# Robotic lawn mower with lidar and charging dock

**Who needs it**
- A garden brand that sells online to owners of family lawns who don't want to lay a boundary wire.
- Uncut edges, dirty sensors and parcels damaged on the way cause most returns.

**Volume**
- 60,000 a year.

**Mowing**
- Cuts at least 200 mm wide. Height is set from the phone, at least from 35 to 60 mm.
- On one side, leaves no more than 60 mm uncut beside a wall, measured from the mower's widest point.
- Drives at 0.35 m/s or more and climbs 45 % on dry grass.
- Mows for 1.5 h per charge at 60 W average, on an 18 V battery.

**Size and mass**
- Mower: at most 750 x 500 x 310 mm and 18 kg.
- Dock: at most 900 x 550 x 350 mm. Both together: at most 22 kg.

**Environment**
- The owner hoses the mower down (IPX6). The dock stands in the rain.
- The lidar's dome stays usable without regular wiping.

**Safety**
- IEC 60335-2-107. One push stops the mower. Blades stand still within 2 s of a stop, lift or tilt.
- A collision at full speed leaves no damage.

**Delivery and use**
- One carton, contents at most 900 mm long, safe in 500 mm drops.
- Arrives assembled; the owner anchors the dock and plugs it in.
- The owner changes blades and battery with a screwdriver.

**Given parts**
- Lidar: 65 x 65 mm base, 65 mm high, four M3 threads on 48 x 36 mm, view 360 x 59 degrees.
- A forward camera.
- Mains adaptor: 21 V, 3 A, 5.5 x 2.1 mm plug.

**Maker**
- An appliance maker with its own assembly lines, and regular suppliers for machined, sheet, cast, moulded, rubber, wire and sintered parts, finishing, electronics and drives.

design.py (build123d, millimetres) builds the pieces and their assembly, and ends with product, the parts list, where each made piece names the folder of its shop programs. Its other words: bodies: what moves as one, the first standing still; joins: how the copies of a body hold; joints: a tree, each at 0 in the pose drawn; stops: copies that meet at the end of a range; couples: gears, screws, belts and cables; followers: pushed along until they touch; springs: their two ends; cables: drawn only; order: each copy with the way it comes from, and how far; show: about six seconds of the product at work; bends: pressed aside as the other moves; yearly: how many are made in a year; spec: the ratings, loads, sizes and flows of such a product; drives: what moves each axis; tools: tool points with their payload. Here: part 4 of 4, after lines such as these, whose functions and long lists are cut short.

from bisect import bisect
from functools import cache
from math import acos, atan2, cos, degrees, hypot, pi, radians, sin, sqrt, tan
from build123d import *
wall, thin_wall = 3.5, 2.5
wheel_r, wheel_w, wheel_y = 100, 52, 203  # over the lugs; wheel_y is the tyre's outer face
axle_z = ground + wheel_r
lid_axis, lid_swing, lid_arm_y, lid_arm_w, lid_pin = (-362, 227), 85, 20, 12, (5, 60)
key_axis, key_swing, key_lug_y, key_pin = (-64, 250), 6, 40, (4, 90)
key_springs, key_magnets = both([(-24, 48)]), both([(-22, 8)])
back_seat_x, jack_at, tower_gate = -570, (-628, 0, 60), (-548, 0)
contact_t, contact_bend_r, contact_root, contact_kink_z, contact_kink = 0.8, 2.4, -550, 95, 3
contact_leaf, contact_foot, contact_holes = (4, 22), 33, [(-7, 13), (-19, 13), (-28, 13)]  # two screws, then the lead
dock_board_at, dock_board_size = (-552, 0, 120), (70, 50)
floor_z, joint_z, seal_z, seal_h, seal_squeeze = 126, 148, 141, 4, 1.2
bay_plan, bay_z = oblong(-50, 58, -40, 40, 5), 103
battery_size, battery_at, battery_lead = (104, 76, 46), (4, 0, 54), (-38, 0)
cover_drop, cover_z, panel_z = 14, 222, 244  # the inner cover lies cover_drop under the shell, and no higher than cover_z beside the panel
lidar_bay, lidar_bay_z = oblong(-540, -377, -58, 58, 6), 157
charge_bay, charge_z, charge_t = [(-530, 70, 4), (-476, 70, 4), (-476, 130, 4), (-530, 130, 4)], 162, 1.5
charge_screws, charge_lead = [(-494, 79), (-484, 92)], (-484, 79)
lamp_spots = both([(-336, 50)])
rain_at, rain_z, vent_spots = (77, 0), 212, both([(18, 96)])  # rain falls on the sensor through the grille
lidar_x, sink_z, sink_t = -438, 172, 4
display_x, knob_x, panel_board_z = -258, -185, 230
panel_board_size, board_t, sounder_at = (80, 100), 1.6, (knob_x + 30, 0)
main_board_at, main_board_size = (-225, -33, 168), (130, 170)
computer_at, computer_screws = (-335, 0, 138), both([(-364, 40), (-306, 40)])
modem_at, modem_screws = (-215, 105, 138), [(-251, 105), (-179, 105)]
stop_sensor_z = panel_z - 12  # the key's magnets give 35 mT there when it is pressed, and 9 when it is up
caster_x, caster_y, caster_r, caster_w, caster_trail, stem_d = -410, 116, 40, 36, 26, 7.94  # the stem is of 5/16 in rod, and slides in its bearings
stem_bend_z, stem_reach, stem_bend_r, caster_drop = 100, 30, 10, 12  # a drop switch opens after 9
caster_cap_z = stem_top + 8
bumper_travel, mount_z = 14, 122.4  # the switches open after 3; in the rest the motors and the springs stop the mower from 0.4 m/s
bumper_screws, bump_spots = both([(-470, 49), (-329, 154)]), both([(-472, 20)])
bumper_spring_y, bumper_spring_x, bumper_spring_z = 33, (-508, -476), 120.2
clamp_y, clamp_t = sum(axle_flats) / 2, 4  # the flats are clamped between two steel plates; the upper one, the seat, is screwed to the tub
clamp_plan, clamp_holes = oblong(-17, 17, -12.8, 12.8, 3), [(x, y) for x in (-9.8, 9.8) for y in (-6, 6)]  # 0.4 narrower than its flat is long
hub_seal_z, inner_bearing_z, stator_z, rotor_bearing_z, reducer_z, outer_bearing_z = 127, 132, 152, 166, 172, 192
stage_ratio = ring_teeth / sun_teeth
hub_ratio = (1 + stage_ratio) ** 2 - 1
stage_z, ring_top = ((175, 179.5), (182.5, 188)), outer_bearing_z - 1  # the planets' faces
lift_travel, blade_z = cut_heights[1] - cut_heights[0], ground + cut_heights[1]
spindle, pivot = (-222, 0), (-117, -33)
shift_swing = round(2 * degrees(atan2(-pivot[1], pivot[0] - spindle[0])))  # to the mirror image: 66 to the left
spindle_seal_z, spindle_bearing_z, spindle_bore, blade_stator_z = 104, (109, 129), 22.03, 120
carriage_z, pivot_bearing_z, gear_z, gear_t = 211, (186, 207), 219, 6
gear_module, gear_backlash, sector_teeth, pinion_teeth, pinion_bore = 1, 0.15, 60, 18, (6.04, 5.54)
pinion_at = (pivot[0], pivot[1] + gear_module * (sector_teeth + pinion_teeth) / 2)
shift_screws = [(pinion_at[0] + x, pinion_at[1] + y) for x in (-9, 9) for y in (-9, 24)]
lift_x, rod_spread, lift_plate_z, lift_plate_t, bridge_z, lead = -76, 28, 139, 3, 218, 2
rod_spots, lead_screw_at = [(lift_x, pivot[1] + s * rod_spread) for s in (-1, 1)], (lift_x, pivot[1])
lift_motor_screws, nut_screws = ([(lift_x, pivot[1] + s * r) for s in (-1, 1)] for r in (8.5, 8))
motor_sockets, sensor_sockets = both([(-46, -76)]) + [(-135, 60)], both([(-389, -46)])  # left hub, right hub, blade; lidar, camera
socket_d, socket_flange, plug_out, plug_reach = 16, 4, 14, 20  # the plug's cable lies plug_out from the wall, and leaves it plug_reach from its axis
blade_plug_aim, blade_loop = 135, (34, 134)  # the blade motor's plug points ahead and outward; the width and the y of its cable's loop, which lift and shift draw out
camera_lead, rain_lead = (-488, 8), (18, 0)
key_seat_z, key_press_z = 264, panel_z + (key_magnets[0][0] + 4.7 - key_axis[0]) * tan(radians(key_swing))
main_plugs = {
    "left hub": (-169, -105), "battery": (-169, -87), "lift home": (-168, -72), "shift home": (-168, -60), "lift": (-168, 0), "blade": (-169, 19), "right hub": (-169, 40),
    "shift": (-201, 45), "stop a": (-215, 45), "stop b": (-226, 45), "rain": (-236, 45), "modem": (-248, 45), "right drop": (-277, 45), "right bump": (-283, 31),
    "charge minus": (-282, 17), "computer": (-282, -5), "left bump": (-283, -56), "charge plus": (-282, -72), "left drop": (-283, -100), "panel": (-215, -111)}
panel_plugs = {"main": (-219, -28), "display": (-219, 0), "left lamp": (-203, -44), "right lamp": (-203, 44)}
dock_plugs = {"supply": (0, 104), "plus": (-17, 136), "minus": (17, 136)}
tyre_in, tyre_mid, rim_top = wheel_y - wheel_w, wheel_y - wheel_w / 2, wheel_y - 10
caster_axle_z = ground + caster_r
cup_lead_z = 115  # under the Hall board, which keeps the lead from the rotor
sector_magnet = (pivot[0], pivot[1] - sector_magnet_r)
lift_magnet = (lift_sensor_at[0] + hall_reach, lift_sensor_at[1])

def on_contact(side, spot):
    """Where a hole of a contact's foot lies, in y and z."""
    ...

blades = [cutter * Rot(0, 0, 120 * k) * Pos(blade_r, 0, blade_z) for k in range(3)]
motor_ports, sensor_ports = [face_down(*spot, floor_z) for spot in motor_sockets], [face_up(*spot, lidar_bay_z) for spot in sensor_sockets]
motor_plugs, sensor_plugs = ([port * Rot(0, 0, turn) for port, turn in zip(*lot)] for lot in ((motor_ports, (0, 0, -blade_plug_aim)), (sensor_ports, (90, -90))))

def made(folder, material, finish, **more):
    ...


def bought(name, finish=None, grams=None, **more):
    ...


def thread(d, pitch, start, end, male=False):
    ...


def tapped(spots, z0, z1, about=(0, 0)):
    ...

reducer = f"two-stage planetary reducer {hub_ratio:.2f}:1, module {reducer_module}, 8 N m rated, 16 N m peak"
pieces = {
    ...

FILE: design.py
    "Hub shell": made("hub_shell", "aluminium A380", "aluminium"),
    "Hub cover": made("hub_cover", "aluminium A380", "aluminium"),
    "Hub axle": made("hub_axle", "stainless steel 420", "stainless steel"),
    "Slot liner": made("slot_liner", "rubber EPDM", "black rubber"),
    "Cable seal": bought("single-wire seal 4 x 7 x 6", "black rubber", 0.2, material="silicone"),
    "Hub screw": bought("ISO4762 M4x10", "stainless steel"),
    "Hub O-ring": bought("ORING 104x2"),
    "Hub seal": bought("radial shaft seal 15 x 26 x 5", "black rubber", 4, material="rubber NBR"),
    "Inboard bearing inner ring": bought("BEARING 6002 C3", "steel", material="bearing steel 100Cr6"),
    "Inboard bearing outer ring": bought("BEARING 6002 C3", "steel", material="bearing steel 100Cr6"),
    "Outboard bearing inner ring": bought("BEARING 6001 C3", "steel", material="bearing steel 100Cr6"),
    "Outboard bearing outer ring": bought("BEARING 6001 C3", "steel", material="bearing steel 100Cr6"),
    "Rotor bearing inner ring": bought("BEARING 6802 C3", "steel", material="bearing steel 100Cr6"),
    "Rotor bearing outer ring": bought("BEARING 6802 C3", "steel", material="bearing steel 100Cr6"),

    "Hub stator": bought("frameless brushless motor 18 V 45 W, 0.28 N m, outer rotor", "copper", 190),
    "Hub rotor": bought("frameless brushless motor 18 V 45 W, 0.28 N m, outer rotor", "zinc steel", 185),
    "Hub Hall ring": bought("commutation board 5 V with three Hall sensors", "green", 5),
    "Sun gear": bought(reducer, "steel", 10),
    "Stage carrier": bought(reducer, "steel", 200),
    "Planet carrier": bought(reducer, "steel", 260),
    "Ring gear": bought(reducer, "steel", 235),
    "Axle seat": made("axle_seat", "structural steel S355", "zinc steel", threads=[thread(4, 0.7, (x, y, 0), (x, y, clamp_t)) for x, y in clamp_holes]),
    "Axle clamp": made("axle_clamp", "structural steel S355", "zinc steel"),
    "Clamp screw": bought("ISO4762 M4x20", "stainless steel"),
    "Seat screw": bought("TAPPING 4.2x16", "stainless steel"),
    "Caster housing": made("caster_housing", "PA6-GF30", "#1c1d1f plastic"),
    "Caster screw": bought("TAPPING 3.5x13", "stainless steel"),
    "Caster bearing inner ring": bought("BEARING 608"),
    "Caster bearing outer ring": bought("BEARING 608"),
    "Caster stem": made("caster_stem", "stainless steel 304", "stainless steel"),
    "Stem collar": bought("shaft collar DIN 705 A 8 x 16 x 8", "stainless steel", 9, material="stainless steel 304", threads=[thread(4, 0.7, (8, 0, 4), (4, 0, 4))]),
    "Stem set screw": bought("ISO4026 M4x4", "stainless steel"),
    "Axle collar": bought("shaft collar DIN 705 A 8 x 16 x 8", "stainless steel", 9, material="stainless steel 304", threads=[thread(4, 0.7, (8, 0, 4), (4, 0, 4))]),
    "Axle set screw": bought("ISO4026 M4x4", "stainless steel"),
    "Bearing spacer": bought("bearing spacer 8.2 x 11 x 13", "zinc steel", 4, material="steel DC01"),
    "Stem magnet": bought("MAGNET 6x3"),
    "Caster wheel": made("caster_wheel", "PA6", "#1c1d1f plastic"),
    "Caster tyre": made("caster_tyre", "TPU", "#4c4d50 rubber"),
    "Lift plate": made("lift_plate", "galvanised steel DX51D", "zinc steel"),
    "Lift plate screw": bought("TAPPING 3.5x13", "stainless steel"),
    "Guide rod": made("guide_rod", "stainless steel 303", "stainless steel"),
    "Lift bridge": made("lift_bridge", "galvanised steel DX51D", "zinc steel"),
    "Rod screw": bought("ISO7380 M4x10"),
    "Lift motor": bought("geared DC motor 25 mm, 18 V 4 W, 120 rpm, 0.15 N m, with encoder", "zinc steel", 100, threads=tapped(lift_motor_screws, 0, -5, lead_screw_at)),
    "Lift motor shaft": bought("geared DC motor 25 mm, 18 V 4 W, 120 rpm, 0.15 N m, with encoder", "steel", 2),
    "Lift motor screw": bought("ISO7045 M3x6"),
    "Thrust washer": bought("thrust washer 4.2 x 11 x 1, PTFE on bronze", "bronze", 0.6, material="phosphor bronze"),
    "Lead screw": bought("lead screw Tr8 x 2 with flanged nut", "stainless steel", 28),
    "Lead nut": bought("lead screw Tr8 x 2 with flanged nut", "brass", 12, threads=tapped(nut_screws, 0, -3.5, lead_screw_at)),
    "Nut screw": bought("ISO7045 M3x8"),
    "Carriage": made("carriage", "PA6-GF30", "#55575b plastic"),
    "Guide bush": bought("bronze bush 8 x 12 x 10 with graphite plugs", "bronze", 5, material="phosphor bronze"),
    "Carriage magnet": bought("MAGNET 6x3"),
    "Pivot seal": bought("rod wiper seal 18 x 26 x 7", "black rubber", 3, material="rubber NBR"),
    "Shift motor": bought("DC motor with worm gear 18 V 5 W, 6 rpm, 1.2 N m, self-locking, with encoder", "zinc steel", 165, threads=tapped(shift_screws, 0, -6, pinion_at)),
    "Shift motor shaft": bought("DC motor with worm gear 18 V 5 W, 6 rpm, 1.2 N m, self-locking, with encoder", "steel", 6),
    "Shift motor screw": bought("ISO7045 M3x8"),
    "Shift pinion": made("shift_pinion", "sintered steel", "steel"),
    "Shift sector": made("shift_sector", "sintered steel", "steel"),
    "Sector magnet": bought("MAGNET 6x3"),
    "Sector washer": bought("washer 5.3 x 18 x 1.2", "zinc steel", 2.2, material="steel DC01"),
    "Sector screw": bought("ISO7380 M5x10"),
    "Pivot shaft": made("pivot_shaft", "stainless steel 303", "stainless steel"),
    "Sector spacer": bought("shaft spacer 15 x 19 x 5", "zinc steel", 4, material="steel DC01"),
    "Pivot spacer": bought("shaft spacer 15 x 19 x 14", "zinc steel", 11, material="steel DC01"),
    "Pivot bearing inner ring": bought("BEARING 6902"),
    "Pivot bearing outer ring": bought("BEARING 6902"),
    "Cross pin": bought("spring pin ISO 8752 4 x 24", "stainless steel", 1.5, material="stainless spring steel 301"),
    "Cutter arm": made("cutter_arm", "aluminium A380", "aluminium"),
    "Motor cup": made("motor_cup", "PA6-GF30", "#1c1d1f plastic"),
    "Cup O-ring": bought("ORING 77x2"),
    "Blade shield": made("blade_shield", "PP", "#2c2d30 plastic"),
    "Cup screw": bought("TAPPING 3.5x16", "stainless steel"),
    "Spindle seal": bought("radial shaft seal 12 x 18 x 4", "black rubber", 1.5, material="rubber NBR"),
    "Shaft sleeve": bought("ground inner ring 8 x 12 x 12, hardened stainless steel", "stainless steel", 6, material="stainless steel 420"),
    "Spindle bearing inner ring": bought("BEARING 608"),
    "Spindle bearing outer ring": bought("BEARING 608"),
    "Blade stator": bought("frameless brushless motor 18 V 65 W, 2200 rpm, outer rotor", "copper", 160),
    "Blade rotor": bought("frameless brushless motor 18 V 65 W, 2200 rpm, outer rotor", "zinc steel", 190),
    "Blade Hall ring": bought("commutation board 5 V with three Hall sensors and a thermistor", "green", 10),
    "Blade shaft": made("blade_shaft", "stainless steel 303", "stainless steel"),
    "Disc hub": made("disc_hub", "sintered stainless steel", "stainless steel"),
    "Hub washer": bought("heavy washer DIN 7349 M4, 12 x 1.6", "stainless steel", 1.2, material="stainless steel 304"),
    "Spindle screw": bought("ISO7380 M4x10", "stainless steel"),
    "Blade disc": made("blade_disc", "PA6-GF30", "#55575b plastic"),
    "Disc screw": bought("ISO7380 M4x8", "stainless steel"),
    "Disc insert": bought("INSERT M4x6"),
    "Blade": made("blade", "stainless steel 420", "stainless steel"),
    "Blade screw": bought("shoulder screw M4 x 6 for mower blades", "stainless steel", 2, material="stainless steel 304", threads=[thread(4, 0.7, (0, 0, -1), (0, 0, -7), True)]),
}
counts = {
    "Target": 2, "Dark target": 2, "Dock contact": 2, "Contact screw": 4, "Dock board screw": 4, "Tower screw": 4, "Back screw": 4, "Hood screw": 3, "Shell screw": 4,
    "Lid arm": 2, "Lid screw": 4, "Spring screw": 2, "Lid magnet": 2, "Key spring": 2, "Key magnet": 2, "Guide screw": 4, "Lamp": 2, "Bezel screw": 2, "Rear screw": 4,
    "Handle screw": 4, "Insert screw": 4, "Mount washer": 4, "Mount screw": 4, "Bumper spring": 2, "Bumper magnet": 2, "Sealing washer": 14, "Cover screw": 14, "Vent": 2,
    "Guard screw": 4, "Motor socket": 3, "Sensor socket": 2, "Socket ring": 5, "Motor plug": 3, "Sensor plug": 2, "Drop sensor": 2, "Stage carrier": 2, "Axle seat": 2, "Seat screw": 8,
    "Wire seal": 2, "Hatch screw": 4, "Main board screw": 6, "Computer screw": 4, "Modem screw": 2, "Hall sensor": 4, "Stop sensor": 2,
    "Sensor screw": 8, "Panel screw": 4, "Sink screw": 4, "Lidar screw": 4, "Camera screw": 2, "Charging plate": 2, "Charge screw": 4, "Tyre": 2, "Rim": 2,
    "Wheel cover": 2, "Wheel cap": 2, "Wheel cover screw": 10, "Rim screw": 10, "Hub shell": 2, "Hub cover": 2, "Hub axle": 2, "Slot liner": 2, "Cable seal": 3,
    "Hub screw": 10, "Hub O-ring": 2, "Hub seal": 2, "Inboard bearing inner ring": 2, "Inboard bearing outer ring": 2, "Outboard bearing inner ring": 2,
    "Outboard bearing outer ring": 2, "Rotor bearing inner ring": 2, "Rotor bearing outer ring": 2, "Hub stator": 2, "Hub rotor": 2, "Hub Hall ring": 2, "Sun gear": 2,
    "Planet carrier": 2, "Ring gear": 2, "Axle clamp": 2, "Clamp screw": 8, "Caster housing": 2, "Caster screw": 4, "Caster bearing inner ring": 4,
    "Caster bearing outer ring": 4, "Caster stem": 2, "Stem collar": 4, "Stem set screw": 4, "Axle collar": 4, "Axle set screw": 4, "Bearing spacer": 2, "Stem magnet": 2,
    "Caster wheel": 2, "Caster tyre": 2, "Lift plate screw": 4, "Guide rod": 2, "Rod screw": 4, "Lift motor screw": 2, "Nut screw": 2, "Guide bush": 4,
    "Shift motor screw": 4, "Pivot bearing inner ring": 2, "Pivot bearing outer ring": 2, "Cup screw": 3, "Spindle bearing inner ring": 2,
    "Spindle bearing outer ring": 2, "Disc screw": 3, "Disc insert": 3, "Blade": 3, "Blade screw": 3,}


# ---------------------------------------------------------------- The product

UP, DOWN, REAR, FRONT, RIGHT, LEFT = [0, 0, 1], [0, 0, -1], [1, 0, 0], [-1, 0, 0], [0, 1, 0], [0, -1, 0]
SIDES = (("left", 1, -1), ("right", 2, 1))  # name, number of the copy, sign of y


def every(*names):
    return [f"{name}-{k}" for name in names for k in range(1, counts.get(name, 1) + 1)]


def some(name, *numbers):
    return [f"{name}-{k}" for k in numbers]


def half(n, *names):
    """The left (1) or the right (2) half of the copies."""
    return [copy for name in names for copy in every(name)[(n - 1) * counts[name] // 2:n * counts[name] // 2]]


def rings(name, *numbers):
    return some(name + " inner ring", *numbers) + some(name + " outer ring", *numbers)


dock = every("Dock plate", "Dock tower", "Dock cover", "Brush holder", "Brush", "Target", "Dark target", "Dock contact", "Contact screw", "Dock board", "Dock board screw",
             "Supply socket", "Socket nut", "Tower screw", "Back screw", "Hood screw")
moving = {
    "lid": every("Lid", "Lid arm", "Lid screw") + ["Lid magnet-2"],
    "stop key": every("Stop key", "Key trim", "Key magnet"),
    "knob": every("Knob", "Encoder shaft"),
    "bumper": every("Bumper", "Left insert", "Right insert", "Bumper skirt", "Insert screw", "Bumper magnet"),
    "lead screw": every("Lead screw", "Lift motor shaft"),
    "carriage": every("Carriage", "Guide bush", "Carriage magnet", "Lead nut", "Nut screw", "Shift motor", "Shift motor screw", "Pivot bearing outer ring") + ["Hall sensor-3", "Sensor screw-3"],
    "pinion": every("Shift pinion", "Shift motor shaft"),
    "arm": every("Cutter arm", "Pivot shaft", "Pivot bearing inner ring", "Pivot spacer", "Cross pin", "Shift sector", "Sector magnet", "Sector spacer", "Sector washer", "Sector screw", "Motor cup", "Cup O-ring",
                 "Blade shield", "Cup screw", "Spindle seal", "Spindle bearing outer ring", "Blade stator", "Blade Hall ring") + ["Cable seal-3"],
    "disc": every("Blade shaft", "Blade rotor", "Spindle bearing inner ring", "Shaft sleeve", "Disc hub", "Hub washer", "Spindle screw", "Blade disc", "Disc screw", "Disc insert", "Blade screw"),
    **{f"blade {k}": some("Blade", k) for k in (1, 2, 3)}}
for side, n, _ in SIDES:
    moving[f"{side} wheel"] = half(n, "Tyre", "Rim", "Wheel cover", "Wheel cap", "Wheel cover screw", "Rim screw", "Hub shell", "Hub cover", "Hub screw", "Hub O-ring", "Hub seal",
                                   "Inboard bearing outer ring", "Outboard bearing outer ring", "Ring gear")
    moving[f"{side} rotor"] = half(n, "Hub rotor", "Sun gear", "Rotor bearing outer ring")
    moving[f"{side} stage"] = half(n, "Stage carrier")
    moving[f"{side} swivel"] = half(n, "Caster bearing inner ring", "Bearing spacer")
    moving[f"{side} stem"] = half(n, "Caster stem", "Stem collar", "Stem set screw", "Axle collar", "Axle set screw", "Stem magnet")
    moving[f"{side} caster"] = half(n, "Caster wheel", "Caster tyre")
chassis = [copy for copy in every(*pieces) if copy not in dock and not any(copy in body for body in moving.values())]


def joined(how, *pairs):
    """Joins of all copies of the first piece with those of the second, in their order."""
    return [[copy, every(b)[k * len(every(b)) // len(every(a))], how] for a, b in pairs for k, copy in enumerate(every(a))]


joins = [
    *joined("press", ("Lid pin", "Inner cover"), ("Key pin", "Inner cover"), ("Knob", "Encoder shaft")),  # each on a knurl, which is not drawn
    *joined("press", ("Disc insert", "Blade disc")),  # knurled, and sunk in hot
    *joined("press", ("Hub seal", "Hub cover"), ("Inboard bearing outer ring", "Hub cover"), ("Outboard bearing outer ring", "Hub shell"), ("Rotor bearing outer ring", "Hub rotor"),
            ("Inboard bearing inner ring", "Hub axle"), ("Outboard bearing inner ring", "Hub axle"), ("Rotor bearing inner ring", "Hub axle"), ("Hub stator", "Hub axle"),
            ("Sun gear", "Hub rotor"), ("Slot liner", "Hub axle"), ("Pivot shaft", "Cutter arm"), ("Cross pin", "Cutter arm"),
            ("Spindle seal", "Cutter arm"), ("Spindle bearing inner ring", "Blade shaft"), ("Blade rotor", "Blade shaft"), ("Wire seal", "Inner cover")),
    *([seal, holder, "press"] for seal, holder in zip(every("Cable seal"), every("Hub axle", "Motor cup"))),
    ["Lid magnet-1", "Inner cover-1", "glue"], ["Lid magnet-2", "Lid-1", "glue"],
    *joined("glue", ("Target", "Dock tower"), ("Dark target", "Dock tower"), ("Brush", "Brush holder"), ("Key trim", "Stop key"), ("Rear lens", "Rear cover"), ("Camera window", "Lidar bezel"),
            ("Display", "Inner cover"), ("Keypad", "Inner cover"), ("Hatch gasket", "Battery hatch"), ("Battery pad", "Chassis tub"), ("Battery plug", "Chassis tub"),
            ("Hub Hall ring", "Hub stator"), ("Blade Hall ring", "Blade stator"), ("Stem magnet", "Caster stem"), ("Sector magnet", "Shift sector"), ("Key magnet", "Stop key"),
            ("Bumper magnet", "Bumper skirt"), ("Carriage magnet", "Carriage"), ("Lamp", "Inner cover"), ("Vent", "Inner cover"), ("Sound membrane", "Inner cover"),
            ("Caster bearing outer ring", "Caster housing"), ("Guide bush", "Carriage"), ("Pivot bearing outer ring", "Carriage"), ("Pivot seal", "Chassis tub")),
    *joined("glue", ("Ring gear", "Hub shell"), ("Spindle bearing outer ring", "Cutter arm"), ("Blade stator", "Cutter arm"), ("Shift pinion", "Shift motor shaft"),
            ("Lead screw", "Lift motor shaft"), ("Shaft sleeve", "Blade shaft")),  # retaining compound; pegs and flats carry the gears' torque
    *joined("weld", ("Grille", "Rear cover"), ("Bumper", "Bumper skirt")),  # ultrasonic; the ridge that melts is not drawn
    *joined("snap", ("Wheel cap", "Wheel cover")), *joined("overmould", ("Caster tyre", "Caster wheel")), *joined("solder", ("Encoder", "Panel board"))]
# The metric screws have a locking patch, which their standard's name does not say


def hinge(name, on, moves, at, axis, **more):
    return {"name": name, "type": "hinge", "on": on, "moves": moves, "at": list(at), "axis": axis, **more}


def slide(name, on, moves, at, axis, span, **more):
    return {"name": name, "type": "slide", "on": on, "moves": moves, "at": list(at), "axis": axis, "range": span, **more}


undocked = 700  # backed out of the dock altogether
OUT = {"travel": undocked}
joints = [
    slide("travel", "dock", "chassis", (0, 0, axle_z), REAR, [0, undocked], lifts_off=True, comes_out=True),
    # Two magnets hold the lid shut; wide open, it leans past centre on its stop
    hinge("lid", "chassis", "lid", (lid_axis[0], 0, lid_axis[1]), LEFT, range=[0, lid_swing], holds_by="hand", after=OUT),
    # The lid need not be opened first: the key's toe lifts it off its magnets, and the leaf spring raises it to the hand
    hinge("stop key", "chassis", "stop key", (key_axis[0], 0, key_axis[1]), RIGHT, range=[0, key_swing], after={"lid": 2}),
    hinge("knob", "chassis", "knob", (knob_x, 0, panel_z), UP, holds_by=["Encoder shaft-1", "Encoder-1"]),
    slide("bumper", "chassis", "bumper", (bumper_screws[0][0], 0, mount_z), REAR, [0, bumper_travel]),
    slide("lift", "chassis", "carriage", (*lead_screw_at, carriage_z), UP, [-lift_travel, 0]),
    hinge("lead screw", "chassis", "lead screw", (*lead_screw_at, lift_plate_z), UP),
    hinge("shift", "carriage", "arm", (*pivot, carriage_z), UP, range=[0, shift_swing]),
    hinge("pinion", "carriage", "pinion", (*pinion_at, gear_z), UP),
    hinge("spindle", "arm", "disc", (*spindle, blade_stator_z), UP),
    *(hinge(f"blade {k}", "disc", f"blade {k}", place.position, UP) for k, place in enumerate(blades, 1))]
stops = [
    {"joint": "lid", "at": 0, "between": ["Lid magnet-2", "Lid magnet-1"]}, {"joint": "lid", "at": lid_swing, "between": ["Lid arm-1", "Inner cover-1"]},
    {"joint": "stop key", "at": 0, "between": ["Stop key-1", "Shell-1"]}, {"joint": "stop key", "at": key_swing, "between": ["Stop key-1", "Inner cover-1"]},
    *({"joint": "bumper", "at": at, "between": ["Bumper skirt-1", "Chassis tub-1"]} for at in (0, bumper_travel)),
    {"joint": "lift", "at": -lift_travel, "between": ["Carriage-1", "Lift plate-1"]}, {"joint": "lift", "at": 0, "between": ["Carriage-1", "Lift bridge-1"]},
    *({"joint": "shift", "at": at, "between": ["Shift sector-1", "Carriage-1"]} for at in (0, shift_swing))]
couples = [
    {"follows": "lead screw", "drive": "lift", "ratio": -360 / lead, "between": ["Lead screw-1", "Lead nut-1"], "unit": True},
    {"follows": "pinion", "drive": "shift", "ratio": -sector_teeth / pinion_teeth, "between": ["Shift pinion-1", "Shift sector-1"]}]
drives = [
    {"joint": "lift", "by": ["Lift motor-1", "Lift motor shaft-1"], "rated": 100, "peak": 200, "speed": 4},
    {"joint": "shift", "by": ["Shift motor-1", "Shift motor shaft-1"], "rated": 3.4, "peak": 6, "speed": 11},
    {"joint": "spindle", "by": ["Blade stator-1", "Blade rotor-1"], "rated": 0.28, "peak": 0.5, "speed": 13200}]
for side, n, s in SIDES:
    joints += [
        hinge(f"{side} wheel", "chassis", f"{side} wheel", (0, s * tyre_mid, axle_z), RIGHT),
        hinge(f"{side} rotor", "chassis", f"{side} rotor", (0, s * rotor_bearing_z, axle_z), RIGHT),
        hinge(f"{side} stage", "chassis", f"{side} stage", (0, s * stage_z[1][0], axle_z), RIGHT),
        hinge(f"{side} swivel", "chassis", f"{side} swivel", (caster_x, s * caster_y, floor_z), UP, after=OUT),
        slide(f"{side} drop", f"{side} swivel", f"{side} stem", (caster_x, s * caster_y, floor_z), UP, [-caster_drop, 0], lifted=True, after=OUT),
        hinge(f"{side} caster", f"{side} stem", f"{side} caster", (caster_x + caster_trail, s * caster_y, caster_axle_z), RIGHT)]
    stops += [{"joint": f"{side} drop", "at": at, "between": [f"Stem collar-{k}", f"Caster bearing inner ring-{k}"]} for at, k in ((0, 2 * n - 1), (-caster_drop, 2 * n))]
    couples += [{"follows": f"{side} {name}", "drive": f"{side} wheel", "ratio": -ratio, "between": [f"{gear}-{n}", f"Ring gear-{n}"], "unit": True}
                for name, gear, ratio in (("rotor", "Sun gear", hub_ratio), ("stage", "Stage carrier", stage_ratio))]
    drives.append({"joint": f"{side} wheel", "by": [f"Hub stator-{n}", f"Hub rotor-{n}"], "rated": 6.5, "peak": 14, "speed": 228})

followers = [{"joint": f"{side} drop", "between": [f"Caster tyre-{n}", "Dock plate-1"], "toward": -1} for side, n, _ in SIDES]  # a caster sinks until it stands
springs = [{"copy": f"Key spring-{k}", "from": ["chassis", [x, y, panel_z]], "to": ["stop key", [x, y, key_seat_z]]} for k, (x, y) in enumerate(key_springs, 1)]
springs += [{"copy": f"Bumper spring-{n}", "from": ["bumper", [bumper_spring_x[0], s * bumper_spring_y, bumper_spring_z]],
             "to": ["chassis", [bumper_spring_x[1], s * bumper_spring_y, bumper_spring_z]]} for _, n, s in SIDES]
bends = [["Brush-1", "Lidar-1"]]


def cable(d, *way, finish="black rubber"):
    """A cable along straight runs between corners, bent at 3.2 diameters. A name in the list is the body that carries the corners after it."""
    body, corners = "chassis", []
    for step in way:
        body = step if isinstance(step, str) else body
        corners += [] if isinstance(step, str) else [(body, Vector(step))]
    runs = [(b - a).normalized() for (_, a), (_, b) in zip(corners, corners[1:])]
    through = [(*corners[0], runs[0])]
    for (body, at), come, go in zip(corners[1:], runs, runs[1:]):
        back = 3.2 * d * tan(radians(come.get_angle(go)) / 2)
        through += [(body, at - come * back, come), (body, at + go * back, go)]
    through.append((*corners[-1], runs[-1]))
    return {"d": d, "finish": finish, "through": [[body, [round(v, 2) for v in at], [round(v, 3) for v in run]] for body, at, run in through]}


def to_main(plug, z):
    """The last two corners of a cable that comes down on a plug of the main board."""
    return (*main_plugs[plug], z), (*main_plugs[plug], main_board_at[2] + board_t)


def to_panel(plug, z):
    return (*panel_plugs[plug], z), (*panel_plugs[plug], panel_board_z)


def to_dock(plug, x):
    return (x, *dock_plugs[plug]), (dock_board_at[0] - board_t, *dock_plugs[plug])


def at_plug(place, beyond=0):
    return tuple((place * Pos(plug_reach + beyond, 0, plug_out)).position)


def at_socket(place):
    return tuple((place * Pos(0, 0, -wall - socket_flange)).position)


def hub_lead(s, plug):
    """From the stator through the slot and the bore of the axle to its plug."""
    return (0, s * (stator_z - 2.6), axle_z + 15), (0, s * (stator_z - 7.4), axle_z - 1.2), (0, s * 110, axle_z), (0, plug.position.Y, axle_z), at_plug(plug)


# Rails   21 V 3 A    mains charger (constant current, then constant voltage) -> Supply socket -> Dock board (fuse, contact switch) -> Dock contacts -> Charging plates -> main board (diode, charge switch) -> Battery
#         18 V 15 A   Battery (protection board, thermistor) -> Battery plug -> main board: fuse 15 A, main switch -> five drivers; and behind a 1 A resettable fuse, through the computer's cable, the lidar (0.4 A)
#         5 V 3 A     step-down converter on the main board -> Computer with its fan and the Camera, Modem, Panel board and Lamps, Hall rings, Hall switches, encoders
#         3.3 V 0.3 A linear regulators -> motor controller and stop gate on the main board; controller, keys, Encoder and Display on the panel board
# Power   the main switch is a transistor. The panel's power key closes it, and the controller holds it until the key is pressed again or the pack is low; open, nothing draws current. The dock wakes the mower
# Motors  left and right hub: a three-phase driver each (8 A), 2.2 A rated, limited to 4.7 A, Hall ring; cables "left hub" and "right hub", 3 x 0.5 + 6 x 0.08 mm2, through Motor plugs and sockets 1 and 2
#         blade: three-phase driver (8 A), 4.3 A rated, limited to 7.4 A, Hall ring with thermistor; cable "blade", the same wires, through plug and socket 3. The controller reads all nine phase currents
#         all three brake electrically, and stopped wheels keep their windings shorted; there is no friction brake
#         lift and shift: an H-bridge each (3.6 A), 1 A peak, with their encoders; cables "lift" and "shift". Lead screw and worm lock themselves
# Sensors Hall sensors 1, 2: bumper ("right bump", "left bump"); 3: arm centred ("shift home"); 4: carriage up ("lift home"); Drop sensors 1, 2: casters ("right drop", "left drop");
#         Stop sensors 1, 2 ("stop a", "stop b"); Rain sensor ("rain"); a tilt sensor on the main board; Lidar and Camera through Sensor plugs and sockets to the Computer, which has the inertial sensor
# Stop    either stop switch, BOTH drop switches for 0.1 s, or the tilt sensor (over 35 degrees, or a jerk upward) sets a latch; a broken wire reads as an open switch. The controller then brakes the motors
#         within their current limits in 0.5 s. After 0.75 s gates, without the controller, shut the blade's driver off, short the wheels' windings and halt lift and shift, until the panel's start key clears the latch
# The cables are plugged into the boards; at their other ends the four charging leads are soldered into the holes of the plates and the contacts. Those from the inner cover are long enough to plug in while it hovers
cables = [
    cable(5, (*battery_lead, bay_z + wall + 2), (*battery_lead, 187), (-38, -80, 187), (-90, -87, 187), *to_main("battery", 187), finish="red rubber"),
    *(cable(4, *hub_lead(s, plug)) for (_, _, s), plug in zip(SIDES, motor_plugs)),
    cable(4, at_socket(motor_ports[0]), (*motor_sockets[0], 160), (-100, -96, 160), (-140, -105, 160), (-140, -105, 197), *to_main("left hub", 197)),
    cable(4, at_socket(motor_ports[1]), (*motor_sockets[1], 150), (-70, 85, 150), (-148, 85, 150), (-148, 85, 197), *to_main("right hub", 197)),
    cable(4, "arm", (spindle[0], 24, cup_lead_z), (spindle[0], blade_loop[1], cup_lead_z), "chassis", (spindle[0] + blade_loop[0], blade_loop[1], floor_z - plug_out),
          at_plug(motor_plugs[2], 30), at_plug(motor_plugs[2])),
    cable(4, at_socket(motor_ports[2]), (*motor_sockets[2], 190), *to_main("blade", 190)),
    cable(3, (lift_x, pivot[1] + 11, 82), (lift_x, 0, 82), (lift_x, 0, 134), (-146, 0, 134), (-146, 0, 190), *to_main("lift", 190)),
    cable(3, "carriage", (pivot[0], pinion_at[1] + 72, carriage_z - 11), (pivot[0], 108, carriage_z - 11), "chassis", (-201, 108, 180), (-201, 75, 190), *to_main("shift", 190)),
    cable(2, "carriage", (pivot[0], sector_magnet[1] - 4.5, 231), (pivot[0], -66, 231), "chassis", (-158, -60, 226), *to_main("shift home", 205)),
    cable(2, (*lift_magnet, bridge_z + 5.5), (*lift_magnet, 237), (-85, -72, 237), *to_main("lift home", 237)),
    *(cable(2, (*spot, stop_sensor_z - 2), (*spot, 223), (x, y, 223), (-150, y, 223), (-170, y, 214), (main_plugs[plug][0] + 12, y, 214), *to_main(plug, 205))
      for spot, x, y, plug in zip(reversed(key_magnets), (-48, -32), (58, 62), ("stop a", "stop b"))),
    cable(2.4, (rain_at[0] + 8, 11, rain_z + 2.5), (rain_at[0] + 6, 11, 224), (58, 11, 231), (*rain_lead, 231), (*rain_lead, 206), (-15, 66, 206), (-50, 66, 225), (-150, 66, 225), (-170, 66, 214), (-224, 66, 214), *to_main("rain", 205)),
    *(cable(2, (bump_spots[0][0], s * 24.5, 136), (bump_spots[0][0], s * 32, 137), (-450, s * 50, 139), (-420, s * 56, 139), (-297, s * 56, 139), (-297, s * 56, 184), *to_main(f"{side} bump", 184)) for side, _, s in SIDES),
    *(cable(2, (caster_x + 4.5, s * caster_y, caster_cap_z + 5), (-385, s * caster_y, caster_cap_z + 5), (-330, s * 100, 184), *to_main(f"{side} drop", 184)) for side, _, s in SIDES),
    *(cable(2.4, (charge_lead[0], s * charge_lead[1], charge_z + charge_t), (charge_lead[0], s * charge_lead[1], 143), (-455, s * 70, 143), (-302, s * 70, 143), (-302, s * 70, 191),
            *to_main(plug, 191), finish=colour) for s, plug, colour in ((-1, "charge plus", "red rubber"), (1, "charge minus", "black rubber"))),
    cable(3, (-304, -5, computer_at[2] + board_t), (-304, -5, 184), *to_main("computer", 184)),
    cable(3, (modem_at[0], modem_at[1] - 19, 145), (modem_at[0], 68, 145), (modem_at[0], 68, 183), *to_main("modem", 183)),
    cable(4, (lidar_x + 32.5, 0, 188), (sensor_sockets[0][0], 0, 188), (sensor_sockets[0][0], -12, lidar_bay_z + plug_out), at_plug(sensor_plugs[0])),
    cable(2.4, (*camera_lead, sink_z + sink_t), (*camera_lead, 168), (-406, camera_lead[1], 168), (sensor_sockets[1][0], camera_lead[1], lidar_bay_z + plug_out), at_plug(sensor_plugs[1])),
    *(cable(3, at_socket(port), (*spot, 139.3), (-446, s * 34, 141), (-446, s * 12, 141), (-364, s * 12, 141.1)) for (_, _, s), port, spot in zip(SIDES, sensor_ports, sensor_sockets)),
    cable(3, *reversed(to_panel("main", 199)), (-290, panel_plugs["main"][1], 199), (-290, main_plugs["panel"][1], 199), *to_main("panel", 199)),
    cable(0.5, (display_x + 18, 0, panel_z - 5.5), (display_x + 18, 0, 219), *to_panel("display", 219), finish="white plastic"),
    *(cable(2, (lamp_spots[0][0], s * lamp_spots[0][1], cover_z - wall - 5), (lamp_spots[0][0], s * lamp_spots[0][1], 205), *to_panel(f"{side} lamp", 205)) for side, _, s in SIDES),
    cable(3, "dock", (jack_at[0] + 13, *jack_at[1:]), (-585, *jack_at[1:]), *to_dock("supply", -585)),
    *(cable(2.4, "dock", (contact_root - contact_t, *on_contact(s, contact_holes[2])), (-574, *on_contact(s, contact_holes[2])), (-574, s * 60, dock_plugs[plug][1]),
            *to_dock(plug, -574), finish=colour) for s, plug, colour in ((-1, "plus", "red rubber"), (1, "minus", "black rubber")))]


def put(way, travel, *lots):
    """One step for each lot: a copy, a group, a list of copies, or the name of a piece for all its copies."""
    return [{"put": lot if isinstance(lot, list) else every(lot) if lot in pieces else [lot], "from": way, "travel": travel} for lot in lots]


def group(name, first, *steps):
    return {"group": name, "steps": [{"put": [first]}, *(step for lot in steps for step in lot)]}


def wheel_groups(side, n, s):
    outside, inside, own = [0, s, 0], [0, -s, 0], lambda *names: half(n, *names)
    return [
        group(f"{side} hub cover", f"Hub cover-{n}", put(outside, 30, own("Hub seal"), rings("Inboard bearing", n), own("Hub O-ring"))),
        group(f"{side} hub rotor", f"Hub rotor-{n}", put(inside, 30, rings("Rotor bearing", n))),
        group(f"{side} hub shell", f"Hub shell-{n}", put(inside, 70, rings("Outboard bearing", n))),
        group(f"{side} tyre", f"Rim-{n}", put(outside, 60, own("Tyre"), own("Wheel cover")), put(inside, 60, own("Wheel cover screw")), put(outside, 20, own("Wheel cap"))),
        group(f"{side} hub", f"Hub axle-{n}", put(UP, 20, own("Slot liner")), put(inside, 70, f"@{side} hub cover", f"Cable seal-{n}"),
              put(outside, 70, own("Hub Hall ring"), own("Hub stator"), f"@{side} hub rotor", own("Sun gear", "Stage carrier", "Planet carrier", "Ring gear"), f"@{side} hub shell"),
              put(inside, 30, own("Hub screw")), put(outside, 70, f"@{side} tyre"), put(inside, 30, own("Rim screw")),
              put(UP, 30, own("Axle seat")), put(DOWN, 30, own("Axle clamp"), own("Clamp screw"))),
        group(f"{side} caster housing", f"Caster housing-{n}", put(DOWN, 20, rings("Caster bearing", 2 * n - 1)), put(UP, 30, own("Bearing spacer"), rings("Caster bearing", 2 * n))),
        group(f"{side} caster stem", f"Caster stem-{n}", put(UP, 60, some("Stem collar", 2 * n - 1), f"@{side} caster housing", some("Stem collar", 2 * n), own("Stem magnet")),
              put(LEFT, 50, some("Axle collar", 2 * n - 1)), put(REAR, 10, own("Stem set screw"), some("Axle set screw", 2 * n - 1))),
        {"group": f"{side} caster wheel", "steps": [{"put": own("Caster wheel")}, {"put": own("Caster tyre"), "in_place": "poured"}]}]  # injected round the wheel in its mould


order = [
    {"put": ["Dock plate-1"]},
    group("tower", "Dock tower-1", put(REAR, 30, every("Target", "Dark target")), put(FRONT, 140, "Dock contact", "Contact screw", "Dock board", "Dock board screw")),
    group("dock cover", "Dock cover-1", put(FRONT, 40, "Supply socket"), put(REAR, 30, "Socket nut")),
    *put(UP, 40, "@tower", "Tower screw"), *put(FRONT, 320, "@dock cover"), *put(FRONT, 80, "Back screw"), *put(DOWN, 70, "Brush holder", "Hood screw", "Brush"),
    *(step for side in SIDES for step in wheel_groups(*side)),
    group("carriage", "Carriage-1", put(DOWN, 40, some("Guide bush", 1, 3), rings("Pivot bearing", 1), every("Shift motor", "Shift motor shaft")),
          put(UP, 30, some("Guide bush", 2, 4), "Pivot spacer", rings("Pivot bearing", 2), "Carriage magnet", "Shift motor screw", "Shift pinion")),
    group("lift", "Lift plate-1", put(DOWN, 30, every("Lift motor", "Lift motor shaft")), put(UP, 20, "Lift motor screw", "Guide rod"), put(DOWN, 20, some("Rod screw", 1, 2)),
          put(UP, 50, "Thrust washer", every("Lead screw", "Lead nut"), "@carriage", "Nut screw", "Lift bridge", some("Rod screw", 3, 4), "Hall sensor-4", "Lift sensor screw")),
    group("disc", "Blade disc-1", put(DOWN, 20, "Disc insert", "Blade", "Blade screw")),
    group("cutter", "Cutter arm-1", put(UP, 60, "Pivot shaft"), put(LEFT, 40, "Cross pin"),
          put(UP, 60, "Spindle seal", rings("Spindle bearing", 1), "Blade shaft", rings("Spindle bearing", 2), "Blade Hall ring", "Blade stator", "Blade rotor", "Cup O-ring", "Motor cup"),
          put(RIGHT, 30, "Cable seal-3"), put(DOWN, 30, "Blade shield", "Cup screw", "Shaft sleeve", "Disc hub", "Hub washer", "Spindle screw", "@disc", "Disc screw")),
    group("sector", "Shift sector-1", put(UP, 10, "Sector magnet")),
    group("panel", "Panel board-1", put(UP, 30, every("Encoder", "Encoder shaft"), "Encoder gasket")),
    group("inner cover", "Inner cover-1", put(DOWN, 30, "Sensor socket"), put(UP, 50, some("Socket ring", 4, 5)),
          put(UP, 20, "Small grommet", "Wire seal", "Display", "Lid magnet-1", "Rain sensor", "Sensor screw-8", "Vent", "Sound membrane"),
          put(DOWN, 110, "Lamp", "Keypad", "@panel", "Panel screw", "Stop sensor", some("Sensor screw", 6, 7)),
          put(UP, 30, "Knob", "Charging plate", "Charge screw", "Lid spring", "Spring screw")),
    group("bezel", "Lidar bezel-1", put(FRONT, 10, "Camera window")),
    group("lidar", "Heat sink-1", put(UP, 20, "Lidar"), put(DOWN, 30, "Lidar screw"), put(UP, 75, "Camera", "Camera screw", "@bezel", "Bezel screw")),
    group("lid", "Lid-1", put(DOWN, 20, "Lid magnet-2", "Lid arm"), put(DOWN, 15, "Lid screw")),
    group("stop key", "Stop key-1", put(DOWN, 20, "Key magnet"), put(FRONT, 10, "Key trim")),
    group("rear cover", "Rear cover-1", put(DOWN, 60, "Grille"), put(REAR, 30, "Rear lens")),
    group("bumper", "Bumper skirt-1", put(UP, 70, "Bumper", "Bumper magnet", "Bumper spring"), put([0, 0.28, 0.96], 60, "Left insert"), put([0, -0.28, 0.96], 60, "Right insert"), put(DOWN, 70, "Insert screw")),
    group("mower", "Chassis tub-1", put(UP, 20, "Motor socket", "Battery plug", "Pivot seal"), put(DOWN, 20, some("Socket ring", 1, 2, 3)), put(DOWN, 30, "Motor plug-3"),
          put(UP, 130, "@lift"), put(UP, 20, "Lift plate screw"), put(DOWN, 180, "@cutter"),
          put(UP, 30, "Sector spacer", "@sector", "Sector washer", "Sector screw", "Hall sensor-3", "Sensor screw-3"),
          put(DOWN, 60, "@left caster stem", "@right caster stem"), put(DOWN, 20, "Caster screw"), put(LEFT, 45, "@left caster wheel", "@right caster wheel", some("Axle collar", 2, 4)),
          [{"put": some("Axle set screw", 2, 4), "path": [[8, 0, 0], [0, -45, 0]]}], put(DOWN, 170, "@left hub", "@right hub"), put(DOWN, 60, "Seat screw", some("Motor plug", 1, 2)),
          put(UP, 40, "Computer", "Computer screw", "Modem", "Modem screw", "Main board", "Main board screw", some("Hall sensor", 1, 2), "Drop sensor", some("Sensor screw", 1, 2, 4, 5), "Hull seal"),
          put(UP, 100, "@inner cover", "Sealing washer", "Cover screw", "@lidar", "Sink screw", "Sensor plug"), put(DOWN, 40, "Handle", "Handle screw"), put(UP, 170, "@rear cover"),
          put(UP, 40, "Rear screw", "Key spring", "@stop key"), put(LEFT, 100, "Key pin"), put(UP, 100, "@lid"), put(LEFT, 70, "Lid pin"), put(UP, 60, "Light guide", "Guide screw"), put(UP, 220, "Shell"),
          put(DOWN, 30, "Shell screw"), put(DOWN, 110, "@bumper", "Mount washer", "Mount screw", "Side guard", "Guard screw"),
          put(DOWN, 60, "Battery pad", "Battery", "Hatch gasket", "Battery hatch", "Hatch screw")),
    *put(REAR, undocked, "@mower")]


def backed_out(way, **more):
    """The joints' values once the mower has backed so far out of its dock."""
    turns = {f"{side} {name}": round(degrees(way / r)) for side, _, _ in SIDES for name, r in (("wheel", wheel_r), ("caster", caster_r))}
    return {"travel": way, **turns, **more}


show = [
    {"move": backed_out(300), "seconds": 1.6}, {"move": {"lift": -lift_travel, "spindle": -720}, "seconds": 1}, {"move": {"shift": shift_swing, "spindle": -1800}, "seconds": 1, "steady": True},
    {"move": {"stop key": key_swing, "lid": lid_swing, "spindle": -2160}, "seconds": 0.9}, {"move": {"stop key": 0, "lid": 0, "shift": 0, "lift": 0, "knob": 90}, "seconds": 1},
    {"move": backed_out(0), "seconds": 1.5}, {"light": True, "seconds": 0.5}]

product = {
    "name": "Robotic lawn mower with dock", "yearly": 60000, "pieces": pieces, "bodies": {"dock": dock, "chassis": chassis, **moving}, "joins": joins, "joints": joints, "stops": stops,
    "couples": couples, "followers": followers, "springs": springs, "bends": bends, "cables": cables, "order": order, "show": show, "drives": drives,
    "tools": [{"on": "Blade disc-1", "at": [*spindle, blade_z], "payload_kg": 0}],
    "spec": {"size": [None, 490, None], "grams": 16300 + 3300, "volts": 18, "watts": 60, "run_hours": 1.5,  # mass: mower and dock
             "ip": 66}}  # the mower is rated IPX6, against water only, and the dock is only rain-proof
